We need a hot-swap fan module for the back of our new tower server. When a fan fails, the admin opens the cover with the machine running, pulls the old module out with one hand and pushes a new one in. No tools, and no neighbours moved. We'll build 100,000 a year. It has to carry off 400 W with the air warming by 15 K at most, against about 150 Pa, day and night for five years in dry air up to 45 °C. It gets 12 V and at most 3.6 A, plus a speed command and a speed signal back. Keep blade hum out of the sheet metal. The fan itself keeps the standard 92 mm pattern: 92 x 92 x 38 mm, four 4.4 mm holes on an 82.5 mm square.

The bay is fixed. It is 99.6 mm wide and 46.5 mm deep along the air, with side walls 78 mm high and 112 mm from floor to cover. One side wall has an 18 mm wide window, centred 25.7 mm from the exhaust guide, with its top edge 70.5 mm above the floor. The socket's base is 30 mm below the floor, under an opening 24 mm wide that reaches 24 mm in from the exhaust guide. It has four 0.64 mm square pins, 6 mm long, in two rows of two at 2.54 mm, centred 43.6 mm from the window wall and 14.8 mm from the exhaust guide. It can end up 0.4 mm out of line with the module either way. The module mustn't rattle.

Seating should take under 50 N and letting go under 15 N. A 12 mm finger must not reach the blades. Stay under 300 g, with housing plastics to UL 94 V-0; whatever may be touched live is orange. We're a moulding and stamping shop: our moulds open straight, with straight slides only, and assembly is by hand with simple presses.

## Design

**What the bay and the heat leave open**

Sizes are given across the bay (x), away from the plug (y) and from the exhaust face towards the inlet (z).

- Air: at 45 °C, 400 W / (1.1 kg/m³ × 1005 J/kgK × 15 K) = 0.024 m³/s, or 87 m³/h, at 150 Pa.
- Depth: 46.5 mm less a 38 mm fan leaves 8.5 mm for everything in front of and behind it.
- Height: the module ends 101 mm above the floor, so 11 mm is left under the cover. That is too little for a handle with fingers through it.
- Loads: a hand seating and pulling the module, rotor unbalance and blade tone, and a finger on the grille.

**1. A separate carrier round a complete fan.** Latch and plug could be moulded onto the fan's own frame, which saves two pieces. But then blade tone runs straight into the bay, and the stiff glass-filled plastic that suits a fan frame is a poor spring. So the fan sits between two snap-on halves of PC-ABS V0, each taking 4 mm of depth: a black base on the exhaust side and an orange guard on the inlet side. A one-piece sleeve would leave one face without a grille.

**2. The fan touches only rubber.** Three pegs on each half enter EPDM bushes in the fan's corner holes, and a rubber pin ties the fourth corner. The fan stands 1 mm off the rims and at least 0.5 mm off the walls.
- A bush collar of 30.6 mm² and 2 mm height gives 3 MPa × 30.6 / 2 = 46 N/mm. The two pins' collars are half as high, so about twice as stiff. Under a fan of about 0.19 kg all eight ring near √((6 × 46 + 2 × 92) × 1,000 / 0.19) / (2π) = 248 Hz.
- Blade tone at 7,500 rpm is 9 × 125 = 1,125 Hz, well above that, so it is damped. The once-per-turn shake at 125 Hz is not, so the rotor has to be balanced.
- Collars are moulded 12% too tall. Each bush then pushes back with about 10 N and takes the play out of the snaps.

**3. Pinch, release and pull in one grip.** The latch is part of the guard's side wall: a 2.3 mm thick, 15 mm wide tongue with a catch halfway along and a hollowed pad at its free end. The pad lies above the bay's side walls, opposite three grip ribs, so the squeeze that frees the module also holds it. A separate steel latch would add a piece and an operation.
- The catch stands 2.4 mm proud with a 27° ramp. With side play it overlaps the window edge by 1.5 to 2.1 mm.
- The pad swings into the waist between the fan's flanges, where there is room. A web on the fan frame stops it after about 5.6 mm, at 1.5 × 2.3 × 5.6 / 44² = 1.0% strain.
- The tongue starts 6 mm below the fan's axis, and the part label sits lower still, clear of its root. From a rigid root 12 mm higher, it would need 3 × 2,400 × 15.2 × 5.6 / 32³ = 19 N to reach its stop, and the catch would move only 1.6 mm of the 2.1 mm needed at worst. Seating would then take 3 × 2,400 × 15.2 × 2.1 / 12.2³ = 127 N sideways, or at least 127 × tan 27° = 65 N of push.

**4. Springs against rattle.** A rigid stop on the floor would leave the tolerances of bay and module as play. Three curved fingers, two on the guard and one on the base, bend about 1 mm on the floor and push the catch up against the window edge. Each is about 1.8 x 2.8 mm, 13 mm long to its contact: 3 × 2,400 × 1.36 / 13³ = 4.5 N/mm. Together they give about 13 N against a weight of 2.4 N.

**5. A plug that finds its socket.** A plug on a loose lead would need a second hand movement, and a rigid one would bend pins. So the nylon housing floats: its flange sits in a slot of the base's holder, and two jaws snap over its body. Funnels 2.1 mm wide catch a 0.64 mm pin up to (2.1 − 0.64) / 2 = 0.73 mm off centre; at 1.9 mm they would catch only 0.63 mm. The slot leaves the flange only 0.3 to 0.5 mm along the insertion direction, so the holder takes push and pull.

**6. A grille that costs little air.** Two rings and four swept spokes, all 2 mm wide, stand round a 32 mm disc that covers only the hub. A fine mesh would be safer but would throttle the flow. The ribs are 7.1 mm from the blades and the disc is 5.2 mm from the hub. The outer windows end at a radius of 46 mm, which leaves 46 − 37 = 9 mm in the corners; at 49.5 mm they would open to 12.5 mm and just let a 12 mm finger through.

**7. Rotor and bearings.** The motor sits inside the hub, so the whole ring from 22.6 to 44 mm radius is left for air.
- Nine blades run over seven struts. The numbers share no factor, so blades do not pass struts together.
- Tip clearance is about 0.7 to 0.9 mm.
- Two 3 x 8 x 4 mm ball bearings sit in a brass tube. A sleeve bearing is simpler, but loses its oil in years of warm running. A spring compressed by 2.5 mm at 1.5 N/mm loads them with about 4 N and takes out their play.
- A steel cup closes the magnet's field and is staked to the hub by three studs. At full speed the torque is at most 39 W / 785 rad/s = 0.05 N·m, or 1.5 N per stud; at starting it depends on the current that the board will allow.

**8. Leads that can be tugged.** The four leads run in a channel under one wide strut. They weave over two keepers and under a bar, to keep a pull off the solder joints; how hard a tug they hold is to be tested.

**Making it at 100,000 a year**
- Guard and base: injection moulded with walls near 2 mm and 0.5° draft. The guard needs four slides, for latch, grip ribs, finger gaps with barbs, and hook windows; the base needs two.
- Fan frame: PBT-GF30 V0, moulded round the brass tube. Two slides form the waist, so its flanges open outwards.
- Impeller: PBT-GF30 V0, moulded round the shaft. Each blade spans 35° of its 40° share, so blades do not overlap and the mould opens straight.
- Plug housing: PA6 V0, with drafted core pins from behind and no slides.
- Rubber pins and bushes: compression moulded.
- Contacts: stamped in a progressive die from 0.25 mm brass and gold plated. Cup: drawn from 0.8 mm steel and zinc plated.
- Tube: turned from brass bar. Shaft: turned, hardened and ground.
- Driver board: FR4, surface mounted. Its circuit is still to be designed, with fuse and soft start for live plugging.
- Preload spring: coiled. Labels: die cut.
- Bought: bearings, magnet ring, wound stator, shaft clip, balancing putty.

**Assembly**
1. Solder stator and board together, solder on the leads, glue the stator on the tube and weave the leads into the channel.
2. Glue in the bearings.
3. Press the cup into the impeller, stake it, glue in the magnet, and balance in two planes with putty.
4. Add the spring, pass the shaft through and fit the clip. Stick on the hub label and press in six bushes.
5. Crimp the contacts and push them into the plug.
6. Pull a rubber pin into each half.
7. Lay the fan in the base, pull the pin through, and snap in the plug.
8. Snap on the guard, pull its pin through and stick on the part label.

**Check against the brief**
The model that follows still has the loose plug and the shallow guard ribs. It can't be released before both are changed.
- Bay 99.6 x 46.5 mm: met. The body is 99.1 mm wide at its widest between the walls, and 46 mm deep. The lip on the guard's back edge makes 47 mm, but above the side walls. Tolerances must stay within the 0.5 mm left each way.
- Window and socket opening: met, if the opening is centred on the pins. The catch takes 15 of 18 mm, the plug holder 20.4 of 24 mm across and at most 22.1 of 24 mm in.
- Height: met, 101 of 112 mm.
- One hand, no tools, no neighbours moved: to be tested, since it hangs on the latch's release.
- Fan pattern: met, 92 x 92 x 38 mm with 4.4 mm holes on 82.5 mm.
- 87 m³/h at 150 Pa: to be tested. The winding is rated for 250 m³/h free and 380 Pa shut off; a straight line between them gives about 250 Pa at 87 m³/h. The real curve can sag below it, and what the two grilles take has to be worked out.
- Current: not shown yet. The winding takes 39 W / 12 V = 3.25 A of the 3.6 A at its rated load; the board's own draw comes on top. The board must hold the sum to 3.6 A, and peaks while the rotor speeds up are to be tested. Speed command and speed signal: a contact each is there, but the board's circuit is still to be designed.
- Mass: met, 240 of 300 g.
- V-0 housings: not shown yet. UL 94 rates a grade at a thickness, and the walls between the plug's contacts are only 2.54 − 2.04 = 0.5 mm thick, so grades rated V-0 at each thinnest wall have to be chosen.
- Orange where touched live: met, pad and grip ribs are on the orange guard.
- Socket 0.4 mm out of line: **missed in the worst pose**. The plug can follow by 0.5 mm each way, but if it lies at the far end of its float it starts 0.9 mm off, and the funnels catch 0.73 mm. Soft springs must hold the plug's nose within 0.2 mm of the middle: then it starts at most 0.4 + 0.2 = 0.6 mm off, which the funnels catch. Where such springs fit and how they are made has to be worked out, and then tested.
- 12 mm finger: **missed under a push**. Gaps between disc and rings are 8.7 and 8.3 mm, and the outer windows open to 9 mm at most, so it doesn't fit through. But the slender ribs yield: a push of about 20 N is estimated to close the gap to the blades. The guard's ribs must be deeper; how deep, and at what cost in air, has to be worked out and tried with a pushed test finger.
- Release under 15 N: to be tested. From a rigid root, the tongue needs 3 × 2,400 × 15.2 × 5.6 / 44³ = 7 N to reach its stop, and the catch moves 2.5 mm where 2.1 mm is needed at worst. The wall behind the root gives, which helps both.
- Seating under 50 N: to be tested. Pushing the catch in by 2.1 mm, 24.2 mm from a rigid root, takes 3 × 2,400 × 15.2 × 2.1 / 24.2³ = 16 N sideways, or at least 16 × tan 27° = 8 N of push, and strains the root by 1.5 × 2.3 × 2.1 / 24.2² = 1.2%. The fingers add about 13 N; friction and the contacts come on top.
- No rattle: to be tested. The fingers press along the insertion direction; the 0.5 mm of play across it is held only by friction, and the fingers will relax over years in warm air. They stay strained by 1.5 × 1.8 × 1 / 13² = 1.6%, so the force left after five years has to be worked out.
- Blade hum: to be tested.
- Five years: to be tested. Grease decides it, in air that reaches the fan at up to 45 + 15 = 60 °C; its life at the bearings' temperature has to be worked out. Nothing is sealed against liquid.

design.py (build123d, millimetres) builds the pieces and their assembly, and ends with product, the parts list, where each made piece names the folder of its shop programs. Its other words: bodies: what moves as one, the first standing still; joins: how the copies of a body hold; joints: a tree, each at 0 in the pose drawn; flexible: thin and springy; stops: copies that meet at the end of a range; cables: drawn only; order: each copy with the way it comes from, and how far; show: about six seconds of the product at work; set: formed after fitting; part_of: the larger machine; limbs: a latch, tab or flap that bends as part of its piece; yearly: how many are made in a year; spec: the ratings, loads, sizes and flows of such a product; tools: tool points with their payload. Part 1 of 2:

FILE: design.py
"""Hot-swap server fan module: a 92 x 92 x 38 fan between a guard half and a base half, with a floating plug."""
import math

from build123d import *


# Fan 92: the standard square, depth and corner holes
FAN, FAN_H, HOLES, HOLE = 92, 38, 82.5, 4.4
CORNER = HOLES / 2

VOLTS, AMPS = 12, 3.2

# Both halves of the carrier
DRAFT = 0.5
SLOPE = math.tan(math.radians(DRAFT))
PLATE, SKIN, WALL, RIM = 4, 2, 1.8, 1.4
TOP = FAN_H + 2 * PLATE
FRONT, MIDDLE = -48.5, -0.3
OPEN, OPEN_FRONT, OPEN_R = 43.8, -43, 46
DISC_R, RINGS, RIB, RIB_H = 16, (25.7, 36), 2, 2.8
SPOKE_AT, SPOKE_R = (-32.5, -36), 62
NOTCH_L, NOTCH_Y, NOTCH_H = 19.5, -43.3, 4.8
SEAT_R, HEAD_D, HEAD_H = 5.7, 10, 1.5
SPLIT = 12  # where the side walls of the halves meet
TAB_Y, TAB_W, LEDGE_Z, BARB = -13.5, 10, 9.5, 0.8
HOOK_X, HOOK_W, HOOK_Z, HOOK_H, HOOK_REACH = 22.5, 11, 42, 3, 1.1
PLAY = 0.3  # the halves close so much further to snap home; the rubber then holds them against hooks and barbs

# Isolators: the fan touches the carrier only through rubber
STAND_OFF, SQUEEZE = 1, 0.12  # the fan's gap to the rims; the share by which a collar is pressed
RIM_H = PLATE - STAND_OFF
PEG, PEG_L, COLLAR_D, BUSH_L = 2.8, 3.5, 6.8, 3
NECK_D, BARB_D, TAIL_L, BEAD_D = 5, 5.6, 8, 3.4
PEGS = [(-CORNER, -CORNER), (-CORNER, CORNER), (CORNER, CORNER)]

# Guard half
GUARD_W, GUARD_BACK, SKIRT_Z, LIP = 98.4, 50, 38, 1
LEFT = MIDDLE - GUARD_W / 2
TAB_LOW, TAB_IN = LEDGE_Z - 1.8, GUARD_W / 2 - 1
GUARD_FINGERS = (-15.5, 35)
WALL_FRONT, PLAIN_WALL, SLOT_Y = -31, 22, OPEN + RIM
LATCH_ROOT, LATCH_END, LATCH_LOW, LATCH_HIGH, LATCH_T = -6, 45, 18, 33, 2.3
LATCH_Z = (LATCH_LOW + LATCH_HIGH) / 2
CATCH_Y, CATCH_END, CATCH_H, RAMP, CATCH_RELIEF = 13.5, 21.5, 2.4, 27, 0.3
PAD_Y, PAD_H, PAD_OUT, PAD_IN, SCOOP_R = 33, 18, -49.8, -46.5, 12
LATCH_PIVOT, LATCH_SWING, FINGER_SWING = LATCH_ROOT + 1, 7.6, 6
LABEL_W, LABEL_H, LABEL_R, LABEL_T, LABEL_AT = 12, 23, 0.8, 0.1, (-49.2, -22, 29.5)

# Base half
BASE_W, BASE_BACK, FRONT_H, POST_X = 97.2, 51.5, 26.5, 41
BASE_FINGER = GUARD_FINGERS[0]
GRIP_X, GRIP_Z = -35, 36
HOLDER_W, HOLDER_END, HOLDER_LOW, HOLDER_HIGH, HOLDER_T = 20.4, -69.8, 8, 21.6, 1.6
BRIDGE_Y, BRIDGE_Z, JAW_GAP, WINDOW_W, SIDE_WINDOW = -50.3, 20, 5.1, 9, 16.5
GUSSET_L = 6.5

# Plug: two rows of two contacts for 0.64 square pins
PITCH, PIN, FLOAT = 2.54, 0.64, 0.5
SLOT_PLAY = 0.25  # before and behind the flange, at the top of its drafted slot
PLUG_X, PLUG_Y, PLUG_Z = -6.5, -66.5, 14.6
PLUG_W, PLUG_H, PLUG_L, NOSE_CHAMFER = 6, 7.6, 12, 0.4
JAW_Z = PLUG_Z + PLUG_H / 2 + FLOAT
FLANGE_W, FLANGE_T, FLANGE_LOW, FLANGE_HIGH = 16, 1.6, -4.5, 6.8
LANCE_SLOT, FUNNEL, FUNNEL_L = 3.6, 2.1, 0.8
REAR_L, REAR_H, THROAT = 3.8, 8.2, 0.76
CELL_W, CELL_H, CELL_OUT, CELL_END = 2.04, 2.6, 3, 8.8  # wide enough for the beams' tips to open round the pin

# Contact
STRIP, BEND_R, CONTACT_W, CONTACT_H, STUB = 0.25, 0.2, 1.7, 2.3, 0.3
WIRE = 1.3  # 22 AWG
GRIP_END, CRIMP, CRIMP_END, BOX, BOX_END, NECK_H, CRIMP_H = 1, 1.5, 3.4, 4.4, 6, 1.2, 1.7
# from, to and height along its channel: insulation crimp, neck, conductor crimp, neck, and the box that carries the beams
CHANNEL = [(0, GRIP_END, CONTACT_H), (GRIP_END, CRIMP, NECK_H), (CRIMP, CRIMP_END, CRIMP_H), (CRIMP_END, BOX, NECK_H), (BOX, BOX_END, CONTACT_H)]
LANCE_L, LANCE_H, LANCE_W = 5.8, 0.58, CONTACT_W - 2 * (BEND_R + STRIP)
BEAM_ROOT, BEAM_L, PINCH, MOUTH_L, MOUTH_ANGLE = 0.6, 5.2, PIN - 0.34, 0.5, 35
BEAM_ANGLE = math.degrees(math.asin((CONTACT_W / 2 - STRIP - PINCH / 2) / (BEAM_L - BEAM_ROOT)))
RELIEF_X, RELIEF = BOX_END + 2.5, 0.4

# Fan frame
FLANGE, SHROUD_R, BORE_R, FLARE_R, FLARE_H = 3.5, 45.8, 44, 49, 4
HUB_R, SHELL = 22.6, 1.5
STRUTS, STRUT_TOP = 7, 11.5
CHANNEL_ANGLE, CHANNEL_W, CHANNEL_TOP, CHANNEL_R = 207, 6.4, 8, (14, 55)
KEEPERS, KEEPER_W, KEEPER_T, PINCH_BAR = (29, 37), 3, 1.2, 33  # radii along the channel, and sizes
POCKET_R, HUB_LABEL_R = 8, 11
STOP_Y, STOP_T = 38, 1.6

# Rotor
BLADES, BLADE_START, BLADE_SPAN, SWEEP = 9, 18, 35, 8
TIP_R, BLADE_TOP, HUB_LOW, HUB_TOP, HUB_DRAFT = 43.4, 35.5, 12.5, 38, 0.5
BLADE_ROWS = [(0, 0, 1.2), (0.25, 3.6, 2.2), (0.5, 8.4, 2.6), (0.75, 14.3, 2.4), (1, 21.5, 1.6)]  # share of the chord, drop, thickness along the axis
CUP_R, CUP_T, CUP_BEND, CUP_HOLE = 20.5, 0.8, 2.4, 8
GRIP_L, PRESS = 6.4, 0.09  # the ribs bite only after the studs have entered their holes
VENT_R, VENT = 9.5, 6
POCKETS, POCKET_SPAN, POCKET_T, POCKET_H = 12, 20, 1.1, 3  # for balancing putty
STUDS, STUD_R, STUD, STUD_HOLE, STAKE_D, STAKE_H = 3, 11, 2, 2.4, 4.2, 0.7
CUP_H = HUB_TOP - SHELL - HUB_LOW
MAGNET_R, MAGNET_H, AIR_GAP = 17.2, 17, 0.5
SHAFT_LOW, SHAFT_TOP, BOSS_Z, BOSS_R = 5.2, 36.8, 31, 3.3
ANCHOR_Z = 35  # a groove in the shaft that the impeller's hub fills
CLIP_GROOVE, CLIP_D, CLIP_T = 2.3, 6, 0.6  # DIN 6799 2.3

# Bearings and motor
BEARING_BORE, BEARING_D, BEARING_H, RING_D, BALL, BALL_PATH = 3, 8, 4, 4.6, 1.6, 2.75  # 693ZZ
SHAFT = BEARING_BORE - 0.01  # the inner rings slide, so that the spring can load them
TUBE_D, TUBE_BORE, TUBE_SEAT, TUBE_Z, TUBE_L = 10.5, 6.8, BEARING_D + 0.01, 7, 21
SPRING_D, SPRING_WIRE, SPRING_FREE, SPRING_L = 4.2, 0.4, 5.5, BOSS_Z - TUBE_Z - TUBE_L
SHAFT_L, GROOVE_Z, GROOVE_W, CHAMFER = SHAFT_TOP - SHAFT_LOW, TUBE_Z - CLIP_T - SHAFT_LOW, CLIP_T + 0.05, 0.2
CORE_Z, CORE_H, POLES, SHOE_SHIFT = 15, 12, 4, 0.35
HALL_ANGLE = 315 + 4  # a pole's edge passes the sensor 4 degrees before it passes the stator's slot
BOARD_R, BOARD_HOLE, BOARD_Z, BOARD_T = 20.5, 14, 8.4, 1.2
COIL_PINS, COIL_PIN = [(0, 11), (11, 0), (-11, 0)], 0.8  # the winding's two ends, and an anchor
KEY_AT, KEY_HOLE = Vector(17.8, 0).rotate(Axis.Z, 235), 2
LEAD_PADS, LEAD_HOLE = [(17.5, PITCH * (k - 1.5)) for k in range(4)], 1  # along and across the wire channel

UP = (Align.CENTER, Align.CENTER, Align.MIN)
DOWN = (Align.CENTER, Align.CENTER, Align.MAX)
GUARD_FACE, BASE_FACE = Pos(0, 0, TOP), Rot(0, 180, 0)


def block(x0, x1, y0, y1, z0, z1, mode=Mode.ADD):
    with Locations((min(x0, x1), y0, z0)):
        return Box(abs(x1 - x0), y1 - y0, z1 - z0, align=Align.MIN, mode=mode)


def hull(middle, width, back, depth, inset=0):
    """The drafted outside of a half, or its inside: the face lies on z = 0 and the walls hang below it."""
    with BuildPart() as body:
        with BuildSketch() as plan:
            with Locations((middle, (FRONT + back) / 2)):
                Rectangle(width - 2 * inset, back - FRONT - 2 * inset)
            fillet(plan.vertices().group_by(Axis.Y)[0], 3 - inset)
            fillet(plan.vertices().group_by(Axis.Y)[-1], 0.6)
        extrude(amount=-depth)
        draft(body.faces().filter_by(Plane.XY, reverse=True), Plane.XY, DRAFT)
        if inset:
            fillet(body.faces().sort_by(Axis.Z)[-1].edges(), 0.45)
    return body.part


def opening(grow=0):
    with BuildSketch() as air:
        with Locations((0, (OPEN + OPEN_FRONT) / 2)):
            Rectangle(2 * (OPEN + grow), OPEN - OPEN_FRONT + 2 * grow)
        Circle(OPEN_R + grow, mode=Mode.INTERSECT)
        for side in () if grow else (-1, 1):  # the edge steps in beside the fingers
            step = [(side * x, OPEN_FRONT + y) for x, y in ((12, 0), (15.5, 2), (OPEN, 2), (OPEN, 0))]
            Polygon(*step[::-side], align=None, mode=Mode.SUBTRACT)
    return air.sketch


def grille_windows():
    with BuildSketch() as spoke:
        with BuildLine():
            arc = CenterArc(SPOKE_AT, SPOKE_R, -8, 52)
        SlotArc(arc, RIB)
    with BuildSketch() as windows:
        add(opening())
        for r in RINGS[::-1]:
            Circle(r + RIB / 2, mode=Mode.SUBTRACT)
            Circle(r - RIB / 2)
        Circle(DISC_R, mode=Mode.SUBTRACT)
        with PolarLocations(0, 4):
            add(spoke.sketch, mode=Mode.SUBTRACT)
        fillet(windows.vertices(), 0.5)
    return windows.sketch


def finger():
    """A curved leaf with its root at the origin, on the front face; it presses on the bay's floor."""
    with BuildSketch() as leaf:
        with BuildLine():
            outer = Spline((0, 0), (-4, 0), (-8.5, -0.8), (-13, -1.6), (-16, -0.7))
            inner = Spline((-15.2, 0.7), (-12.7, 0), (-8, 0.9), (-3.5, 2), (0, 2.2))
            RadiusArc(outer @ 1, inner @ 0, 0.85)
            Line(inner @ 1, outer @ 0)
        make_face()
    return leaf.sketch


def half_shell(middle, width, back, depth, fingers, left_wall=WALL):
    """What both halves share: tray, grille, pegs, spring fingers and the seat of an isolator pin."""
    with BuildPart() as shell:
        add(hull(middle, width, back, depth))
        add(hull(middle + (left_wall - WALL) / 2, width + WALL - left_wall, back, depth, WALL).moved(Pos(0, 0, -SKIN)), mode=Mode.SUBTRACT)
        extrude(opening(RIM), -RIM_H)
        with BuildSketch(Plane.XY.offset(-RIB_H)):
            add(opening())
        extrude(amount=-PLATE, mode=Mode.SUBTRACT)
        extrude(grille_windows(), -PLATE, mode=Mode.SUBTRACT)
        fillet([e for w in shell.faces().sort_by(Axis.Z)[-1].inner_wires() for e in w.edges()], 0.6)

        # three pegs for the rubber bushes in the fan's corner holes
        with Locations([(x, y, -SKIN) for x, y in PEGS]):
            Cone(PEG / 2 - 0.05, PEG / 2, PLATE - SKIN + PEG_L, align=DOWN)
        chamfer(shell.edges().filter_by(GeomType.CIRCLE).filter_by_position(Axis.Z, -PLATE - PEG_L - 0.01, -PLATE - PEG_L + 0.01), 0.4)

        # the fourth corner seats the isolator's head
        block(CORNER - SEAT_R - RIM, middle + width / 2 - 1, FRONT + 1, SEAT_R + RIM - CORNER, -RIM_H, -SKIN)
        with BuildSketch():
            with Locations((CORNER + SEAT_R, -CORNER)):
                SlotCenterToCenter(2 * SEAT_R, 2 * SEAT_R)
        extrude(amount=-HEAD_H, mode=Mode.SUBTRACT)
        with Locations((CORNER, -CORNER)):
            Hole(NECK_D / 2)

        for root in fingers:
            with BuildSketch():
                with Locations((root, NOTCH_Y)):
                    RectangleRounded(NOTCH_L, 10, 1.1, align=Align.MAX)
            extrude(amount=-NOTCH_H, mode=Mode.SUBTRACT)
            extrude(finger().moved(Pos(root, FRONT)), RIB_H, dir=(0, 0, -1))
    return shell.part


def guard_hull():
    return GUARD_FACE * hull(MIDDLE, GUARD_W, GUARD_BACK, TOP)


def make_guard():
    tab = [(TAB_Y - TAB_W / 2, SPLIT), (TAB_Y - TAB_W / 2 + 0.1, TAB_LOW), (TAB_Y + TAB_W / 2 - 0.1, TAB_LOW), (TAB_Y + TAB_W / 2, SPLIT)]
    latch_wall = [(WALL_FRONT - 0.3, SKIRT_Z), (WALL_FRONT, SPLIT), *tab, (LATCH_ROOT, SPLIT), (LATCH_ROOT, LATCH_LOW), (PAD_Y + 1, LATCH_LOW),
                  (PAD_Y + 1, LATCH_HIGH), (LATCH_ROOT, LATCH_HIGH), (LATCH_ROOT, SKIRT_Z)]
    plain_wall = [(-PLAIN_WALL - 1, SKIRT_Z), (-PLAIN_WALL, SPLIT), *tab, (LATCH_END - 1, SPLIT), (LATCH_END, SKIRT_Z)]
    with BuildPart() as guard:
        add(GUARD_FACE * half_shell(MIDDLE, GUARD_W, GUARD_BACK, TOP - TAB_LOW, GUARD_FINGERS, LATCH_T))

        # stiffening return along the latch wall's front edge
        with BuildSketch(Plane.XY.offset(TOP - SKIN)):
            with Locations((LEFT + 1.8, WALL_FRONT + 0.5)):
                Rectangle(2.4, 2.4)
        extrude(amount=SPLIT + SKIN - TOP, taper=DRAFT)

        # below the skirt only the two side walls stay
        for side, wall in ((-1, latch_wall), (1, plain_wall)):
            with BuildSketch(Plane.YZ) as waste:
                Rectangle(120, SKIRT_Z, align=(Align.CENTER, Align.MIN))
                Polygon(*wall, align=None, mode=Mode.SUBTRACT)
                fillet([v for v in waste.vertices() if v.Y > SPLIT + 1 and abs(v.X) < PAD_Y], 2.4)
            extrude(amount=60 * side, mode=Mode.SUBTRACT)

        # each wall's tab has a barb that snaps under a ledge of the base
        with BuildSketch(Plane((MIDDLE, TAB_Y, 0), x_dir=(1, 0, 0), z_dir=(0, -1, 0))):
            Polygon((0, TAB_LOW), (TAB_IN + 0.1, TAB_LOW), (TAB_IN + 0.1 - BARB, LEDGE_Z - 0.4), (TAB_IN + 0.1 - BARB, LEDGE_Z), (TAB_IN, LEDGE_Z), (TAB_IN, SPLIT), (0, SPLIT), align=None)
            mirror(about=Plane.YZ)
        extrude(amount=TAB_W / 2, both=True, mode=Mode.SUBTRACT)

        # the latch's ramped catch, cored between three ribs; its shoulder leans back, so that it swings clear of the bay's edge
        with BuildSketch(Plane.XY.offset(LATCH_LOW)):
            crest = CATCH_Y + CATCH_H / math.tan(math.radians(RAMP))
            Polygon((LEFT, CATCH_Y), (LEFT, CATCH_END), (LEFT - CATCH_H, CATCH_END - CATCH_RELIEF), (LEFT - CATCH_H, crest), align=None)
        extrude(amount=LATCH_HIGH - LATCH_LOW)
        with BuildSketch(Plane.YZ.offset(LEFT - 0.3)):
            with Locations((CATCH_Y + 3.5, LATCH_Z)), GridLocations(0, 6.9, 1, 2):
                Rectangle(5, 5.7)
        extrude(amount=-CATCH_H, mode=Mode.SUBTRACT)

        # the pad is hollowed for a finger tip, with three grip ribs
        with BuildSketch(Plane.YZ.offset(PAD_OUT)):
            with Locations((PAD_Y, LATCH_Z)):
                RectangleRounded(LATCH_END - PAD_Y, PAD_H, 0.8, align=(Align.MIN, Align.CENTER))
        extrude(amount=PAD_IN - PAD_OUT)
        block(LEFT + 1, PAD_IN, PAD_Y, LATCH_END, SKIRT_Z, TOP - SKIN)  # the skirt is as thick over the pad
        draft(guard.faces().filter_by(Plane.YZ).filter_by_position(Axis.X, PAD_IN - 0.01, PAD_IN + 0.01), Plane.XY.offset(TOP - SKIN), -DRAFT)
        with BuildSketch(Plane.XY.offset(LATCH_Z)):
            with Locations((PAD_OUT - SCOOP_R, PAD_Y)):
                Polygon((0, 1), (SCOOP_R + 1.5, 1), (SCOOP_R + 2.2, 13), (0, 13), align=None)
                with Locations([(SCOOP_R + 1.9 + 0.17 * k, 4 + 3 * k) for k in range(3)]):
                    Circle(0.7, mode=Mode.SUBTRACT)
        revolve(axis=Axis((PAD_OUT - SCOOP_R, 0, LATCH_Z), (0, 1, 0)), mode=Mode.SUBTRACT)

        # three ribs opposite the pad: the module is pinched between the two and pulled
        with BuildSketch(Plane.YZ.offset(LEFT + GUARD_W)):
            with Locations(((PAD_Y + LATCH_END) / 2 - 1, LATCH_Z)), GridLocations(3.5, 0, 3, 1):
                RectangleRounded(1.4, PAD_H, 0.6)
        extrude(amount=0.7)

        with BuildSketch(Plane.YZ.offset(LABEL_AT[0])):
            with Locations(LABEL_AT[1:]):
                RectangleRounded(LABEL_W + 1.5, LABEL_H + 1.5, LABEL_R)
        extrude(amount=-1, mode=Mode.SUBTRACT)

        # raised lip along the back edge, which runs out in ramps at the ends and beside the slots
        with BuildSketch(Plane.XY.offset(TOP)) as lip:
            with Locations((MIDDLE, GUARD_BACK)):
                Rectangle(GUARD_W, GUARD_BACK - OPEN - 0.5, align=(Align.CENTER, Align.MAX))
            fillet(lip.vertices().group_by(Axis.Y)[-1], 0.6)
            for x0, x1 in ((LEFT + WALL, -30), (-15, 15), (30, LEFT + GUARD_W - WALL)):
                with Locations((x0, GUARD_BACK - 1.5)):
                    Rectangle(x1 - x0, 8, align=(Align.MIN, Align.MAX), mode=Mode.SUBTRACT)
        extrude(amount=LIP)
        with BuildSketch(Plane.YZ):
            Polygon((OPEN + 0.5, TOP), (OPEN + 3.5, TOP + LIP), (OPEN + 0.5, TOP + LIP), align=None)
        extrude(amount=60, both=True, mode=Mode.SUBTRACT)
        for x in (-HOOK_X, HOOK_X):
            block(x - HOOK_W / 2, x + HOOK_W / 2, SLOT_Y, GUARD_BACK - 1.3, HOOK_Z, TOP + LIP, Mode.SUBTRACT)
            block(x - HOOK_W / 2, x + HOOK_W / 2, SLOT_Y, GUARD_BACK + 1, HOOK_Z, HOOK_Z + HOOK_H, Mode.SUBTRACT)
        block(-15, 15, OPEN - 0.5, GUARD_BACK - 1.5, TOP - 0.6, TOP, Mode.SUBTRACT)  # the field between the slots is sunk

        # a shallow field in the disc, and dimples over two pegs
        with Locations(GUARD_FACE):
            Cylinder(DISC_R - RIB, 0.3, align=DOWN, mode=Mode.SUBTRACT)
        with Locations([(c, c, TOP) for c in (-CORNER, CORNER)]):
            Cone(3, 4.5, 0.3, align=DOWN, mode=Mode.SUBTRACT)
            Cylinder(0.5, 0.7, align=DOWN, mode=Mode.SUBTRACT)
    return guard.part


def base_hull():
    return BASE_FACE * hull(-MIDDLE, BASE_W, BASE_BACK, TOP)


def holder_hull():
    with BuildPart() as body:
        with BuildSketch(Plane.XY.offset(HOLDER_HIGH)):
            with Locations((PLUG_X, HOLDER_END)):
                Rectangle(HOLDER_W, FRONT + 1 - HOLDER_END, align=(Align.CENTER, Align.MIN))
        extrude(amount=HOLDER_LOW - HOLDER_HIGH, taper=DRAFT)
    return body.part


def gusset():
    """Carries a side wall of the plug holder down to the tray's floor."""
    with BuildPart() as rib:
        with BuildSketch(Plane.YZ):
            Polygon((FRONT + 0.5, 0), (FRONT + 0.5, HOLDER_LOW), (FRONT - GUSSET_L, HOLDER_LOW), (FRONT, 0), align=None)
        extrude(amount=HOLDER_T / 2 - 0.1, both=True)
        draft(rib.faces().filter_by(Plane.YZ), Plane.XY.offset(HOLDER_LOW), -DRAFT)
    return rib.part


# Open from below: the notches that leave a ledge for each of the guard's tabs, the holder's side window, and its floor under the bridge
BASE_OPENINGS = [(MIDDLE + side * x, side * 55, TAB_Y - TAB_W / 2 - PLAY, TAB_Y + TAB_W / 2 + PLAY, 0, z)
                 for side in (-1, 1) for x, z in ((BASE_W / 2 - WALL, LEDGE_Z), (TAB_IN - 0.1, SPLIT))]
BASE_OPENINGS += [(PLUG_X + HOLDER_W / 2 - 2, PLUG_X + HOLDER_W / 2, HOLDER_END, PLUG_Y + 4, 0, SIDE_WINDOW),
                  (PLUG_X - HOLDER_W / 2 + HOLDER_T, PLUG_X + HOLDER_W / 2 - HOLDER_T, BRIDGE_Y - 1.2, BRIDGE_Y + 1, 0, BRIDGE_Z)]

def make_base():
    left, right = PLUG_X - HOLDER_W / 2, PLUG_X + HOLDER_W / 2
    floor, back_in, rib = HOLDER_LOW + HOLDER_T, GUARD_BACK + 0.3, gusset()
    with BuildPart() as base:
        add(BASE_FACE * half_shell(-MIDDLE, BASE_W, BASE_BACK, TOP, [BASE_FINGER]))  # its grille and isolator seat repeat the guard's

        # low side walls, a front wall of half height, and a back wall that reaches the guard
        for side, rise in ((-1, WALL_FRONT), (1, -PLAIN_WALL)):
            with BuildSketch(Plane.YZ) as waste:
                Polygon((-60, TOP), (-60, FRONT_H), (-45.3, FRONT_H), (-45, 8), (rise - 2, 8), (rise - 0.5, SPLIT - PLAY), (back_in - 0.4, SPLIT - PLAY), (back_in, TOP), align=None)
                fillet(waste.vertices().group_by(Axis.Y)[0].sort_by(Axis.X)[-1], 2)
            extrude(amount=60 * side, mode=Mode.SUBTRACT)
        with BuildSketch(Plane.XZ.offset(OPEN)) as waste:
            Polygon((-60, TOP), (-60, SPLIT), (-POST_X - 0.5, SPLIT), (-POST_X, FRONT_H), (-28, FRONT_H), (left, HOLDER_HIGH), (right, HOLDER_HIGH),
                    (right + 0.5, FRONT_H), (POST_X - 1, FRONT_H), (POST_X - 0.5, SPLIT), (60, SPLIT), (60, TOP), align=None)
            fillet([v for v in waste.vertices() if 30 < abs(v.X) < 50 or v.X > right and v.Y == FRONT_H], 1.2)
        extrude(amount=10, mode=Mode.SUBTRACT)

        # room for a finger to reach the latch
        with BuildSketch(Plane.XZ.offset(-BASE_BACK)):
            with Locations((GRIP_X, SPLIT)):
                RectangleRounded(30, GRIP_Z - SPLIT, 2, align=(Align.MAX, Align.MIN))
        extrude(amount=3, both=True, mode=Mode.SUBTRACT)

        # hooks for the guard's slots, each over a window and a buttress
        for x in (-HOOK_X, HOOK_X):
            with BuildSketch(Plane.YZ.offset(x)):
                Polygon((GUARD_BACK - HOOK_REACH, HOOK_Z), (back_in + 0.5, HOOK_Z), (back_in + 0.5, HOOK_Z + HOOK_H - 0.3), (back_in - 0.1, HOOK_Z + HOOK_H - 0.3),
                        (GUARD_BACK - HOOK_REACH, HOOK_Z + 0.6), align=None)
            extrude(amount=HOOK_W / 2 - 0.3, both=True)
            with BuildSketch(Plane.XY.offset(SKIN)):
                with Locations((x, GUARD_BACK - 0.1)):
                    Rectangle(HOOK_W + 0.4, 2.8)
            extrude(amount=SKIRT_Z - SKIN - 0.3, taper=DRAFT)
            block(x - HOOK_W / 2, x + HOOK_W / 2, GUARD_BACK - 2, BASE_BACK + 2, SKIRT_Z - 0.3, HOOK_Z, Mode.SUBTRACT)

        # the plug holder: an open box, with a slot for the plug's flange and a split bridge over the wires
        add(holder_hull())
        for y0, y1, width in ((PLUG_Y + 1.4, FRONT + 3, HOLDER_W - 2 * HOLDER_T), (PLUG_Y - FLANGE_T - SLOT_PLAY, PLUG_Y + SLOT_PLAY, FLANGE_W + 2 * FLOAT + 0.2), (PLUG_Y, PLUG_Y + 2, PLUG_W + 2 * FLOAT + 0.2)):
            with BuildSketch(Plane.XY.offset(HOLDER_HIGH)):
                with Locations((PLUG_X, y0)):
                    Rectangle(width, y1 - y0, align=(Align.CENTER, Align.MIN))
            extrude(amount=floor - HOLDER_HIGH, taper=DRAFT, mode=Mode.SUBTRACT)
        block(left + 1, right - 1, BRIDGE_Y - 0.7, BRIDGE_Y + 0.7, BRIDGE_Z, HOLDER_HIGH)
        block(PLUG_X - 1.5, PLUG_X, BRIDGE_Y - 1, BRIDGE_Y + 1, floor, HOLDER_HIGH, Mode.SUBTRACT)
        block(PLUG_X - 5.5, PLUG_X + 5.5, HOLDER_END + 0.1, PLUG_Y + 1.4, HOLDER_LOW - 1.2, HOLDER_LOW)

        with Locations((PLUG_X, 0, 0)), GridLocations(HOLDER_W - HOLDER_T - 0.1, 0, 2, 1):
            add(rib)
        block(left - 5, right + 5, FRONT + 1, OPEN_FRONT - 1, SKIN, RIM_H)  # behind the gussets the floor is solid up to the rim

        # its end wall has two jaws that snap over the plug's body
        with BuildSketch(Plane.XZ.offset(-HOLDER_END)) as window:
            with Locations((PLUG_X, 0)):
                half = [(WINDOW_W / 2, floor), (WINDOW_W / 2, JAW_Z), (JAW_GAP / 2, JAW_Z), (JAW_GAP / 2, JAW_Z + 0.6), (JAW_GAP / 2 + 1, HOLDER_HIGH)]
                Polygon(*half, *[(-x, z) for x, z in half[::-1]], align=None)
                fillet(window.vertices().group_by(Axis.Y)[0], 1)
                with Locations((-WINDOW_W / 2 - 2.2, floor + 3.5)):
                    Rectangle(1.2, 7)
        extrude(amount=HOLDER_END - PLUG_Y + FLANGE_T, mode=Mode.SUBTRACT)

        for room in BASE_OPENINGS:
            block(*room, Mode.SUBTRACT)
    return base.part


def make_isolator():
    """It is pulled into its half up to the collar, which stands the fan off, and then through the fan's flange."""
    seat = RIM_H - HEAD_H
    collar = seat + STAND_OFF * (1 + SQUEEZE)
    grip = seat + STAND_OFF + FLANGE - 0.6  # shorter than what it ties, so that it is stretched
    end = grip + 2 + TAIL_L
    with BuildPart() as pin:
        with BuildSketch(Plane.XZ) as section:
            # neck, collar, barb, and a pulling tail with a bead
            Polygon((0, HEAD_H), (0, -end), (1, -end), (BEAD_D / 2, 1 - end), (BEAD_D / 2, 1.5 - end), (1.2, 2 - end),
                    (1.4, -grip - 3), (BARB_D / 2, -grip - 0.6), (BARB_D / 2, -grip),
                    (HOLE / 2, -grip), (HOLE / 2, -collar), (COLLAR_D / 2 - 0.4, -collar), (COLLAR_D / 2, -seat - 0.4), (COLLAR_D / 2, -seat),
                    (NECK_D / 2, -seat), (NECK_D / 2, 0), (HEAD_D / 2, 0), (HEAD_D / 2, HEAD_H), align=None)
            fillet(section.vertices().group_by(Axis.X)[-1].sort_by(Axis.Y)[-1], 0.5)
        revolve(axis=Axis.Z)
    return pin.part


def make_bush():
    """A sleeve that lines a corner hole of the fan, and a collar, drawn at its free height, between the fan and a half."""
    with BuildPart() as bush:
        Cylinder(COLLAR_D / 2, (PLATE - SKIN) * (1 + SQUEEZE), align=DOWN)
        Cylinder(HOLE / 2 + 0.05, PLATE - SKIN + BUSH_L, align=DOWN)
        chamfer(bush.faces().sort_by(Axis.Z)[0].edges(), 0.3)
        Hole(PEG / 2 - 0.05)
    return bush.part


def make_part_label():
    with BuildPart() as label:
        with BuildSketch():
            RectangleRounded(LABEL_W, LABEL_H, LABEL_R)
        extrude(amount=LABEL_T)
    return label.part


def make_hub_label():
    with BuildPart() as label:
        Cylinder(HUB_LABEL_R, LABEL_T, align=UP)
    return label.part


def plug_cells():
    """The contacts' rooms, each with a ramp at its mouth that lifts the lance, and a shallow groove in which it slides."""
    with BuildPart() as cells:
        with BuildSketch(Plane.XY.offset(-REAR_L)):
            with GridLocations(PITCH, 2 * CELL_OUT - CELL_H, 2, 2):
                Rectangle(CELL_W, CELL_H)
        extrude(amount=REAR_L + CELL_END, taper=DRAFT)
        for x in (-PITCH / 2, PITCH / 2):
            with BuildSketch(Plane.YZ.offset(x)):
                Polygon((CELL_OUT - 0.3, -REAR_L), (CELL_OUT + 0.5, -REAR_L), (CELL_OUT + 0.12, 1 - REAR_L), (CELL_OUT, CELL_END), (CELL_OUT - 0.3, CELL_END), align=None)
                mirror(about=Plane.YZ)
            extrude(amount=LANCE_W / 2 + 0.1, both=True)
    return cells.part


def make_plug():
    """The flange's back lies on z = 0 and the nose points up; the keying ribs are at +y."""
    # each pin hole catches more than the plug floats, and narrows to less than the contact's mouth
    funnel = loft([Plane.XY.offset(z) * Rectangle(w, w) for z, w in ((PLUG_L, FUNNEL), (PLUG_L - FUNNEL_L, 1.2), (CELL_END, THROAT))], ruled=True)
    with BuildPart() as plug:
        with BuildSketch():
            with Locations((0, FLANGE_LOW)):
                RectangleRounded(FLANGE_W, FLANGE_HIGH - FLANGE_LOW, 0.8, align=(Align.CENTER, Align.MIN))
        extrude(amount=FLANGE_T)
        fillet(plug.faces().sort_by(Axis.Z)[-1].edges(), 0.4)
        with BuildSketch():
            Rectangle(PLUG_W, PLUG_H)
        extrude(amount=PLUG_L, taper=DRAFT)
        nose = plug.faces().sort_by(Axis.Z)[-1]
        chamfer(nose.edges(), NOSE_CHAMFER, 2 * NOSE_CHAMFER, reference=nose)
        with BuildSketch():
            RectangleRounded(PLUG_W, REAR_H, 0.4)
        extrude(amount=-REAR_L)
        with BuildSketch():
            with Locations((0, PLUG_H / 2 + 0.3)), GridLocations(1.9, 0, 2, 1):
                Rectangle(0.8, 1.4)
        extrude(amount=7, taper=DRAFT)
        add(plug_cells(), mode=Mode.SUBTRACT)
        with GridLocations(PITCH, PITCH, 2, 2):
            add(funnel, mode=Mode.SUBTRACT)
        with BuildSketch(Plane.XY.offset(PLUG_L)):  # slots whose ends catch the contacts' lances
            with GridLocations(PITCH, PLUG_H - 0.6, 2, 2):
                Rectangle(LANCE_W + 0.2, 1.4)
        extrude(amount=-LANCE_SLOT, mode=Mode.SUBTRACT)
    return plug.part


def make_contact():
    """Along x: two crimps, a low neck that keeps crimping from the box, two beams that pinch the server's pin, and between them a lance that hooks in the housing."""
    with BuildPart() as contact:
        with BuildSketch(Plane.YZ):
            RectangleRounded(CONTACT_W, 2 * CONTACT_H, BEND_R + STRIP, align=(Align.CENTER, Align.MIN))
            with Locations((0, STRIP)):
                RectangleRounded(CONTACT_W - 2 * STRIP, 2 * CONTACT_H, BEND_R, align=(Align.CENTER, Align.MIN), mode=Mode.SUBTRACT)
        extrude(amount=BOX_END)
        for start, end, height in CHANNEL:  # the crimps are rolled shut on their lead; drawn open
            block(start, end, -CONTACT_W, CONTACT_W, height, 2 * CONTACT_H, Mode.SUBTRACT)
        with BuildSketch(Plane.XZ) as lance:
            hook = BOX_END + LANCE_L
            Polygon((-STUB, STRIP), (-STUB, 0), (hook, 0), (hook, -LANCE_H), (hook + STRIP, -LANCE_H), (hook + STRIP, STRIP), align=None)
            fillet(lance.vertices().sort_by_distance((hook, 0))[0], BEND_R)
            fillet(lance.vertices().sort_by_distance((hook + STRIP, STRIP))[0], BEND_R + STRIP)
        extrude(amount=LANCE_W / 2, both=True)
        with BuildSketch(Plane.XY.offset(BEND_R + STRIP)):
            root = Vector(BOX_END + BEAM_ROOT, CONTACT_W / 2 - STRIP)
            pinch = root + Vector(BEAM_L - BEAM_ROOT, 0).rotate(Axis.Z, -BEAM_ANGLE)
            inside = [root - (BEAM_ROOT, 0), root, pinch, pinch + Vector(MOUTH_L, 0).rotate(Axis.Z, MOUTH_ANGLE - BEAM_ANGLE)]
            Polygon(*inside, inside[-1] + Vector(0, STRIP).rotate(Axis.Z, MOUTH_ANGLE - BEAM_ANGLE), *[p + (0, STRIP) for p in inside[-2::-1]], align=None)
            mirror(about=Plane.XZ)
        extrude(amount=CONTACT_H - BEND_R - STRIP)
        block(RELIEF_X, hook, -1, 1, STRIP + 0.1, BEND_R + STRIP + RELIEF, Mode.SUBTRACT)  # room for the lance to lift under the beams
    return contact.part


def waist(radius, reach=62):
    """The room between the fan's flanges, which widens to either side; at the inlet it follows the flare, one wall away."""
    half = FAN_H / 2 - FLANGE
    with BuildPart() as room:
        with BuildSketch(Plane.XZ):
            with Locations((0, TOP / 2)):
                Polygon((0, -half), (reach, -half - 0.7), (reach, half + 0.7), (0, half), (-reach, half + 0.7), (-reach, -half - 0.7), align=None)
        extrude(amount=reach, both=True)
        Cylinder(radius, TOP, align=UP, mode=Mode.SUBTRACT)
        with Locations((0, 0, PLATE + FAN_H - 1)):
            Cone(radius - 0.2, radius - 0.2 + FLARE_R - BORE_R, FLARE_H, align=DOWN, mode=Mode.SUBTRACT)
    return room.part


def wire_channel():
    with BuildPart() as groove:
        with BuildSketch(Plane.XY.offset(PLATE).rotated((0, 0, CHANNEL_ANGLE))):
            with Locations((CHANNEL_R[0], 0)):
                RectangleRounded(CHANNEL_R[1] - CHANNEL_R[0], CHANNEL_W, 1, align=(Align.MIN, Align.CENTER))
        extrude(amount=CHANNEL_TOP - PLATE, taper=1)
    return groove.part


def keeper_windows():
    """The rooms over the two wire keepers, which reach across the channel from opposite sides."""
    with BuildPart() as windows:
        with BuildSketch(Plane.XY.offset(PLATE + KEEPER_T).rotated((0, 0, CHANNEL_ANGLE))):
            with Locations([(r, side * WIRE / 2) for r, side in zip(KEEPERS, (-1, 1))]):
                Rectangle(KEEPER_W, CHANNEL_W - WIRE)
        extrude(amount=STRUT_TOP - PLATE, taper=-1)
    return windows.part


def make_fan_frame():
    top, exhaust = PLATE + FAN_H, Plane.XY.offset(PLATE)
    with BuildPart() as flare:
        with Locations((0, 0, top)):
            Cone(BORE_R, FLARE_R, FLARE_H, align=DOWN)
            Box(2 * BORE_R + 1.2, 2 * BORE_R + 1.2, 20, mode=Mode.INTERSECT)
    with BuildPart() as frame:
        with BuildSketch(exhaust):
            RectangleRounded(FAN, FAN, 4)
            with GridLocations(HOLES, HOLES, 2, 2):
                Circle(HOLE / 2, mode=Mode.SUBTRACT)
        extrude(amount=FAN_H)
        chamfer([e for k in (0, -1) for e in frame.faces().sort_by(Axis.Z)[k].outer_wire().edges()], 0.5)
        add(waist(SHROUD_R), mode=Mode.SUBTRACT)
        with BuildSketch(exhaust.offset(FLANGE / 2)):  # a web whose slanted end stops the latch's pad
            ends = [(PAD_IN - 0.1 + (y - LATCH_PIVOT) * math.tan(math.radians(LATCH_SWING)), y) for y in (STOP_Y + STOP_T / 2, STOP_Y - STOP_T / 2)]
            Polygon(*ends, (-HUB_R, STOP_Y - STOP_T / 2 - 0.2), (-HUB_R, STOP_Y + STOP_T / 2 + 0.2), align=None)
        extrude(amount=FAN_H - FLANGE)
        with Locations(exhaust):
            Cone(BORE_R, BORE_R + FAN_H * SLOPE, FAN_H, align=UP, mode=Mode.SUBTRACT)
        add(flare.part, mode=Mode.SUBTRACT)

        # motor seat: a tray for the board, and a sleeve that is moulded round the bearing tube
        floor, sleeve, sleeve_top = PLATE + SHELL, BOARD_HOLE / 2 - 0.1, CORE_Z - 0.3
        with BuildSketch(Plane.XZ):
            Polygon((POCKET_R, PLATE), (HUB_R, PLATE), (HUB_R - 0.1, STRUT_TOP), (HUB_R - SHELL + 0.1, STRUT_TOP), (HUB_R - SHELL, floor), (POCKET_R + SHELL, floor),
                    (POCKET_R + SHELL, BOARD_Z), (sleeve, BOARD_Z), (sleeve - 0.1, sleeve_top), (TUBE_D / 2, sleeve_top), (TUBE_D / 2, TUBE_Z), (POCKET_R, TUBE_Z), align=None)
        revolve(axis=Axis.Z)
        with Locations(KEY_AT + (0, 0, floor)):  # a post carries the board beside its leads, and its peg keys the motor
            Cone(1.7, 1.6, BOARD_Z - floor, align=UP)
            Cylinder(KEY_HOLE / 2 - 0.1, BOARD_Z + BOARD_T + 0.4 - floor, align=UP)

        # struts; the wide one carries the wires underneath
        length = BORE_R + 1 - HUB_R + 0.6
        with BuildSketch(exhaust):
            with PolarLocations(HUB_R - 0.6 + length / 2, STRUTS - 1, CHANNEL_ANGLE + 360 / STRUTS, 360 - 360 / STRUTS):
                Rectangle(length, 1.8)
        extrude(amount=STRUT_TOP - PLATE - 0.5, taper=1)
        with BuildSketch(exhaust):
            with PolarLocations(HUB_R - 1.2 + length / 2, 1, CHANNEL_ANGLE):
                Rectangle(length, CHANNEL_W + 2 * SHELL)
        extrude(amount=CHANNEL_TOP + SHELL - PLATE, taper=1)
        add(wire_channel(), mode=Mode.SUBTRACT)

        # the leads weave over two keepers and under a bar between them, which takes a pull off their solder joints
        with BuildSketch(exhaust.rotated((0, 0, CHANNEL_ANGLE))):
            with Locations([(r, side * (WIRE + 0.2) / 2) for r, side in zip(KEEPERS, (-1, 1))]):
                Rectangle(KEEPER_W, CHANNEL_W - WIRE + 0.2)
        extrude(amount=KEEPER_T)
        with BuildSketch(Plane.XY.offset(CHANNEL_TOP).rotated((0, 0, CHANNEL_ANGLE))):
            with Locations((PINCH_BAR, 0)):
                Rectangle(SHELL, CHANNEL_W)
        extrude(amount=PLATE + 2 - CHANNEL_TOP)
        add(keeper_windows(), mode=Mode.SUBTRACT)
    return frame.part


def blade(under=False):
    """One cambered blade, swept forward at its tip; or the room under it."""
    sections = []
    for share, drop, thick in BLADE_ROWS:
        angle, z = BLADE_START + share * BLADE_SPAN, BLADE_TOP - drop
        root, tip = Vector(HUB_R, 0).rotate(Axis.Z, angle + SWEEP), Vector(TIP_R, 0).rotate(Axis.Z, angle)
        along = (tip - root).normalized()
        corners = [(root - along, HUB_LOW - 1), (tip + along * 3, HUB_LOW - 1), (tip + along * 3, z), (root - along, z)] if under else [
            (root - along, z - thick / 2), (tip - along * 0.2, z - thick / 2), (tip, z), (tip - along * 0.2, z + thick / 2), (root - along, z + thick / 2)]
        sections.append(Wire.make_polygon([(p.X, p.Y, height) for p, height in corners]))
    return Solid.make_loft(sections)


def rim_sector(span):
    """A piece of the ring that lies between the cup and the bottom of a balancing pocket."""
    with BuildPart() as sector:
        with BuildSketch(Plane.XZ.rotated((0, 0, -span / 2))):
            Polygon((CUP_R, 0), (CUP_R + POCKET_T, 0), (CUP_R + POCKET_T - 0.05, POCKET_H), (CUP_R, POCKET_H), align=None)
        revolve(axis=Axis.Z, revolution_arc=span)
    return sector.part


def make_putty():
    return rim_sector(POCKET_SPAN / 2)  # its size and angle are found for each rotor


def make_impeller(staked=True):
    height, under = HUB_TOP - HUB_LOW, HUB_TOP - SHELL
    pocket = rim_sector(POCKET_SPAN)
    with BuildPart() as foot:  # under a blade the hub's draft runs the other way
        with Locations((0, 0, HUB_LOW)):
            Cone(HUB_R + 0.05, HUB_R + HUB_DRAFT, height, align=UP)
        add(blade(under=True), mode=Mode.INTERSECT)
    with BuildPart() as impeller:
        with BuildSketch(Plane.XZ) as section:
            Polygon((0, HUB_TOP), (0, under), (HUB_R - SHELL - HUB_DRAFT, under),
                    (HUB_R - SHELL, HUB_LOW), (HUB_R, HUB_LOW), (HUB_R - HUB_DRAFT, HUB_TOP), align=None)
            fillet(section.vertices().group_by(Axis.Y)[-1].sort_by(Axis.X)[-1], 2)
            fillet([v for v in section.vertices() if abs(v.Y - under) < 0.01 and v.X > CUP_R], 1)
        revolve(axis=Axis.Z)
        with PolarLocations(0, BLADES):
            add(foot.part)
            add(blade())
        with Locations((0, 0, HUB_LOW)), PolarLocations(0, POCKETS):  # balancing pockets in the rim
            add(pocket, mode=Mode.SUBTRACT)
        with PolarLocations(VENT_R, STUDS, 180 / STUDS):  # air enters at the rim, cools board and winding, and leaves here
            Hole(VENT / 2)
        with BuildSketch(Plane.XY.offset(under)):  # ribs that centre the rotor cup
            with PolarLocations(CUP_R + 0.2, 6):
                Rectangle(1.6, 1.5)
        extrude(amount=-GRIP_L, taper=1)
        add(cup_body(PRESS / 2).moved(Pos(0, 0, HUB_LOW + PRESS / 2)), mode=Mode.SUBTRACT)
        with Locations((0, 0, BOSS_Z)):  # the boss that is moulded round the shaft
            Cone(BOSS_R, BOSS_R + 0.2, under - BOSS_Z, align=UP)
        add(make_shaft().moved(Pos(0, 0, SHAFT_LOW)), mode=Mode.SUBTRACT)
        with Locations((0, 0, under)), PolarLocations(STUD_R, STUDS):  # studs, staked hot over the cup's floor, carry the torque
            if staked:
                Cylinder(STUD_HOLE / 2, CUP_T, align=DOWN)
                with Locations((0, 0, -CUP_T)):
                    Cylinder(STAKE_D / 2, STAKE_H, align=DOWN)
            else:
                Cone(STUD / 2 - 0.15, STUD / 2 + 0.15, (STUD_HOLE ** 2 * CUP_T + STAKE_D ** 2 * STAKE_H) / STUD ** 2, align=DOWN)
    return impeller.part


def cup_body(inset=0):
    with BuildPart() as body:
        Cylinder(CUP_R - inset, CUP_H - inset, align=UP)
        fillet(body.edges().sort_by(Axis.Z)[-1], CUP_BEND + CUP_T - inset)
    return body.part


def make_rotor_cup():
    with BuildPart() as cup:
        add(cup_body())
        add(cup_body(CUP_T), mode=Mode.SUBTRACT)
        Hole(CUP_HOLE / 2)
        with PolarLocations(STUD_R, STUDS):
            Hole(STUD_HOLE / 2)
        with PolarLocations(VENT_R, STUDS, 180 / STUDS):
            Hole(VENT / 2)
    return cup.part


def sleeve(outer, bore, height):
    with BuildPart() as ring:
        Cylinder(outer / 2, height, align=UP)
        Hole(bore / 2)
    return ring.part


def make_magnet():
    return sleeve(2 * (CUP_R - CUP_T - 0.05), 2 * MAGNET_R, MAGNET_H)

def make_shaft():
    groove = sleeve(SHAFT, CLIP_GROOVE, GROOVE_W)
    with BuildPart() as shaft:
        Cylinder(SHAFT / 2, SHAFT_L, align=UP)  # knurled inside the boss; drawn plain
        chamfer(shaft.edges().filter_by(GeomType.CIRCLE), CHAMFER)
        with Locations((0, 0, GROOVE_Z), (0, 0, ANCHOR_Z - SHAFT_LOW)):
            add(groove, mode=Mode.SUBTRACT)
    return shaft.part


def make_bearing_tube():
    with BuildPart() as tube:
        add(sleeve(TUBE_D, TUBE_BORE, TUBE_L))  # knurled inside the frame's sleeve; drawn plain
        with Locations((0, 0, 0), (0, 0, TUBE_L - BEARING_H)):
            Cylinder(TUBE_SEAT / 2, BEARING_H, align=UP, mode=Mode.SUBTRACT)
        chamfer([e for e in tube.edges().filter_by(GeomType.CIRCLE) if abs(e.center().Z - TUBE_L / 2) > TUBE_L / 2 - 1], CHAMFER)
    return tube.part


def make_outer_ring():
    with BuildPart() as ring:
        add(sleeve(BEARING_D, RING_D + 0.1, BEARING_H))
        with Locations((0, 0, 0), (0, 0, BEARING_H)):  # the shields lie below the faces
            Cylinder(TUBE_BORE / 2, 0.5, mode=Mode.SUBTRACT)
        with Locations((0, 0, BEARING_H / 2)):
            Torus(BALL_PATH, BALL / 2 + 0.01, mode=Mode.SUBTRACT)
    return ring.part


def make_inner_ring():
    with BuildPart() as ring:
        add(sleeve(RING_D, BEARING_BORE, BEARING_H))
        with Locations((0, 0, BEARING_H / 2)):
            Torus(BALL_PATH, BALL / 2)  # the row of balls as one ring
    return ring.part


def make_spring():
    return sleeve(SPRING_D, SPRING_D - 2 * SPRING_WIRE, SPRING_L)  # a coil, whose solid length stops a rotor that is pushed in; drawn as a tube


def make_clip():
    with BuildPart() as clip:
        add(sleeve(CLIP_D, CLIP_GROOVE, CLIP_T))
        block(0, CLIP_D, -0.95, 0.95, 0, CLIP_T, Mode.SUBTRACT)
    return clip.part


def make_stator():
    """A four-pole core with a coil on each pole, three pins, and an insulator whose skirt holds the board down on the frame's ledge."""
    shoe_r, skirt = MAGNET_R - AIR_GAP - 0.25, sleeve(BOARD_HOLE + 2, BOARD_HOLE, CORE_Z - BOARD_Z - BOARD_T)
    with BuildSketch() as shoe:  # off centre: the gap narrows the way the rotor turns, so that it parks past dead centre
        with Locations((0, -SHOE_SHIFT)):
            Circle(shoe_r)
        Circle(shoe_r - 2, mode=Mode.SUBTRACT)
        Polygon((1.8, 0), (MAGNET_R + 1.8, -MAGNET_R), (MAGNET_R + 1.8, MAGNET_R), align=None, mode=Mode.INTERSECT)
    with BuildPart() as stator:
        with BuildSketch():
            with PolarLocations(0, POLES):
                add(shoe.sketch)
            with PolarLocations(10, POLES):
                Rectangle(10.5, 5)
            Circle(TUBE_D / 2 + 2.3)
            Circle(TUBE_D / 2 + 0.03, mode=Mode.SUBTRACT)
        extrude(amount=CORE_H)
        with BuildSketch(Plane.YZ.offset(8)):
            with Locations((0, CORE_H / 2)):
                RectangleRounded(10, CORE_H + 5, 2.5)
        coil = extrude(amount=5.5, mode=Mode.PRIVATE)
        with PolarLocations(0, POLES):
            add(coil)
        add(skirt.moved(Pos(0, 0, BOARD_Z + BOARD_T - CORE_Z)))
        with Locations([(x, y, -1) for x, y in COIL_PINS]):
            Cylinder(COIL_PIN / 2, CORE_Z - BOARD_Z, align=DOWN)
    return stator.part


def lead_pad(k):
    return Vector(LEAD_PADS[k]).rotate(Axis.Z, CHANNEL_ANGLE)


def make_board():
    with BuildPart() as board:
        add(sleeve(2 * BOARD_R, BOARD_HOLE, BOARD_T))
        with Locations(*COIL_PINS, *[lead_pad(k) for k in range(4)]):
            Hole(LEAD_HOLE / 2)
        with Locations(KEY_AT):
            Hole(KEY_HOLE / 2)
    return board.part


PLUG_PLACE = Location((PLUG_X, PLUG_Y, PLUG_Z), (90, 0, 0))
CONTACT_PLACES = [PLUG_PLACE * Plane((x * PITCH / 2, y * (CELL_OUT - 0.1), PLUG_L - LANCE_SLOT - BOX_END - LANCE_L), x_dir=(0, 0, 1), z_dir=(0, -y, 0)).location
                  for x, y in ((-1, -1), (-1, 1), (1, 1), (1, -1))]
LOOM = [(-43, -22.5, 12), (-43.5, -30, 20), (-43.5, -39, 25), (-37, -43, 26.5), (-29, -42.5, 27.5), (-20.5, -44, 26), (-12.8, -45.9, 21), (-9.3, -50, 17), (-8, -54.5, 17), (-6.8, -58.5, 15.5)]


def wire(k):
    """From its pad along the channel, twisted round the corner and through the holder, into its contact."""
    pad, lane = lead_pad(k), lambda r, z: Vector(r, LEAD_PADS[k][1] * 0.55, z).rotate(Axis.Z, CHANNEL_ANGLE)
    loom = Spline(*LOOM)
    twist = [(loom ^ (i / 14)) * Rot(0, 0, 90 * k + 60 * i) * Pos(0.95, 0, 0) for i in range(15)]
    crimp = [CONTACT_PLACES[k] * Pos(x, 0, STRIP + WIRE / 2) for x in (-1, CRIMP_END - 0.5)]
    points = [pad + (0, 0, BOARD_Z), pad + (0, 0, BOARD_Z - 1), lane(22, 6), lane(KEEPERS[0], 6), lane(PINCH_BAR, 5.3), lane(KEEPERS[1], 6), lane(45.5, 6), lane(48, 8.5), *[p.position for p in twist + crimp]]
    ways = [(b - a).normalized() for a, b in zip([points[0], *points], [*points[1:], points[-1]])]
    return [["carrier", list(p), list(way)] for p, way in zip(points, ways)]


if __name__ == "__main__":
    isolator, bush, contact, outer_ring, inner_ring, putty = make_isolator(), make_bush(), make_contact(), make_outer_ring(), make_inner_ring(), make_putty()
    bearing_places = [Pos(0, 0, TUBE_Z), Pos(0, 0, TUBE_Z + TUBE_L - BEARING_H)]
    assembly = Compound(children=[
        Location() * make_base(),  # Base-1
        Location() * make_guard(),  # Guard-1
        *[face * Pos(CORNER, -CORNER, -HEAD_H) * isolator for face in (GUARD_FACE, BASE_FACE)],  # Isolator pin
        *[face * Pos(x, y, -SKIN) * bush for face in (GUARD_FACE, BASE_FACE) for x, y in PEGS],  # Isolator bush
        Plane(LABEL_AT, x_dir=(0, -1, 0), z_dir=(-1, 0, 0)).location * make_part_label(),  # Part label-1
        PLUG_PLACE * make_plug(),  # Plug housing-1
        *[place * contact for place in CONTACT_PLACES],  # Contact
        Location() * make_fan_frame(),  # Fan frame-1
        Pos(0, 0, PLATE - LABEL_T) * make_hub_label(),  # Hub label-1
        Pos(0, 0, TUBE_Z) * make_bearing_tube(),  # Bearing tube-1
        *[place * outer_ring for place in bearing_places],  # Bearing outer ring
        *[place * inner_ring for place in bearing_places],  # Bearing inner ring
        Pos(0, 0, BOARD_Z) * make_board(),  # Driver board-1
        Pos(0, 0, CORE_Z) * make_stator(),  # Wound stator-1
        Location() * make_impeller(),  # Impeller-1
        Pos(0, 0, HUB_LOW) * make_rotor_cup(),  # Rotor cup-1
        Pos(0, 0, HUB_LOW) * make_magnet(),  # Magnet ring-1
        Pos(0, 0, HUB_LOW) * putty,  # Balance putty-1
        Rot(0, 0, 180) * Pos(-CUP_T - POCKET_T, 0, HUB_LOW + MAGNET_H) * putty,  # Balance putty-2
        Pos(0, 0, SHAFT_LOW) * make_shaft(),  # Shaft-1
        Pos(0, 0, TUBE_Z + TUBE_L) * make_spring(),  # Preload spring-1
        Pos(0, 0, TUBE_Z - CLIP_T) * make_clip(),  # Clip-1
    ])

BEARING = {"bought": "ball bearing 693ZZ 3 x 8 x 4", "material": "bearing steel", "finish": "steel"}
ABOVE, BELOW = [0, 0, 1], [0, 0, -1]
FINGERS = [("left finger", "Guard-1", GUARD_FINGERS[0] - 1, -1, TOP - RIB_H), ("right finger", "Guard-1", GUARD_FINGERS[1] - 1, -1, TOP - RIB_H),
           ("base finger", "Base-1", 1 - BASE_FINGER, 1, 0)]
product = {
    "name": "Hot-swap server fan module, 92 mm",
    "yearly": 100000,
    "part_of": "server",
    "pieces": {
        "Base": {"folder": "base", "material": "PC-ABS V0", "finish": "#1b1d24 plastic"},
        "Guard": {"folder": "guard", "material": "PC-ABS V0", "finish": "#c4531f plastic"},
        "Isolator pin": {"folder": "isolator_pin", "material": "rubber EPDM", "finish": "black rubber"},
        "Isolator bush": {"folder": "isolator_bush", "material": "rubber EPDM", "finish": "black rubber"},
        "Part label": {"folder": "part_label", "material": "PET", "finish": "white plastic"},
        "Plug housing": {"folder": "plug_housing", "material": "PA6 V0", "finish": "#77777f plastic"},
        "Contact": {"folder": "contact", "material": "brass C260", "finish": "gold", "flexible": True},
        "Fan frame": {"folder": "fan_frame", "material": "PBT-GF30 V0", "finish": "#16171c plastic"},
        "Hub label": {"folder": "hub_label", "material": "PET", "finish": "white plastic"},
        "Bearing tube": {"folder": "bearing_tube", "material": "brass C360", "finish": "brass"},
        "Bearing outer ring": {**BEARING, "grams": 0.6},
        "Bearing inner ring": {**BEARING, "grams": 0.25},
        "Driver board": {"folder": "driver_board", "material": "FR4", "finish": "green plastic"},
        # speed, flow and pressure are the whole fan's with this winding
        "Wound stator": {"bought": "wound stator of a brushless fan motor, 4 tapered poles, 33.4 x 12, 0.6 ohm, 12 V 39 W, for 7500 rpm, 147 CFM, 380 Pa",
                         "material": "silicon steel and copper", "finish": "copper", "grams": 53},
        "Impeller": {"folder": "impeller", "material": "PBT-GF30 V0", "finish": "#22242b plastic", "set": True},
        "Rotor cup": {"folder": "rotor_cup", "material": "steel DC01", "finish": "zinc steel"},
        "Magnet ring": {"bought": "bonded ferrite ring magnet 39.3 x 34.4 x 17, 4 poles", "material": "ferrite", "finish": "dark grey plastic", "grams": 18},
        "Balance putty": {"bought": "epoxy balancing putty", "material": "epoxy", "finish": "white plastic", "grams": 0.03},
        "Shaft": {"folder": "shaft", "material": "stainless steel 420", "finish": "steel"},
        "Preload spring": {"folder": "preload_spring", "material": "spring steel", "finish": "steel"},
        "Clip": {"bought": "DIN6799 2.3"},
    },
    "bodies": {
        "carrier": ["Base-1"],
        "rotor": ["Impeller-1", "Rotor cup-1", "Magnet ring-1", "Balance putty-1", "Balance putty-2", "Shaft-1", "Preload spring-1", "Clip-1",
                  "Bearing inner ring-1", "Bearing inner ring-2"],
    },
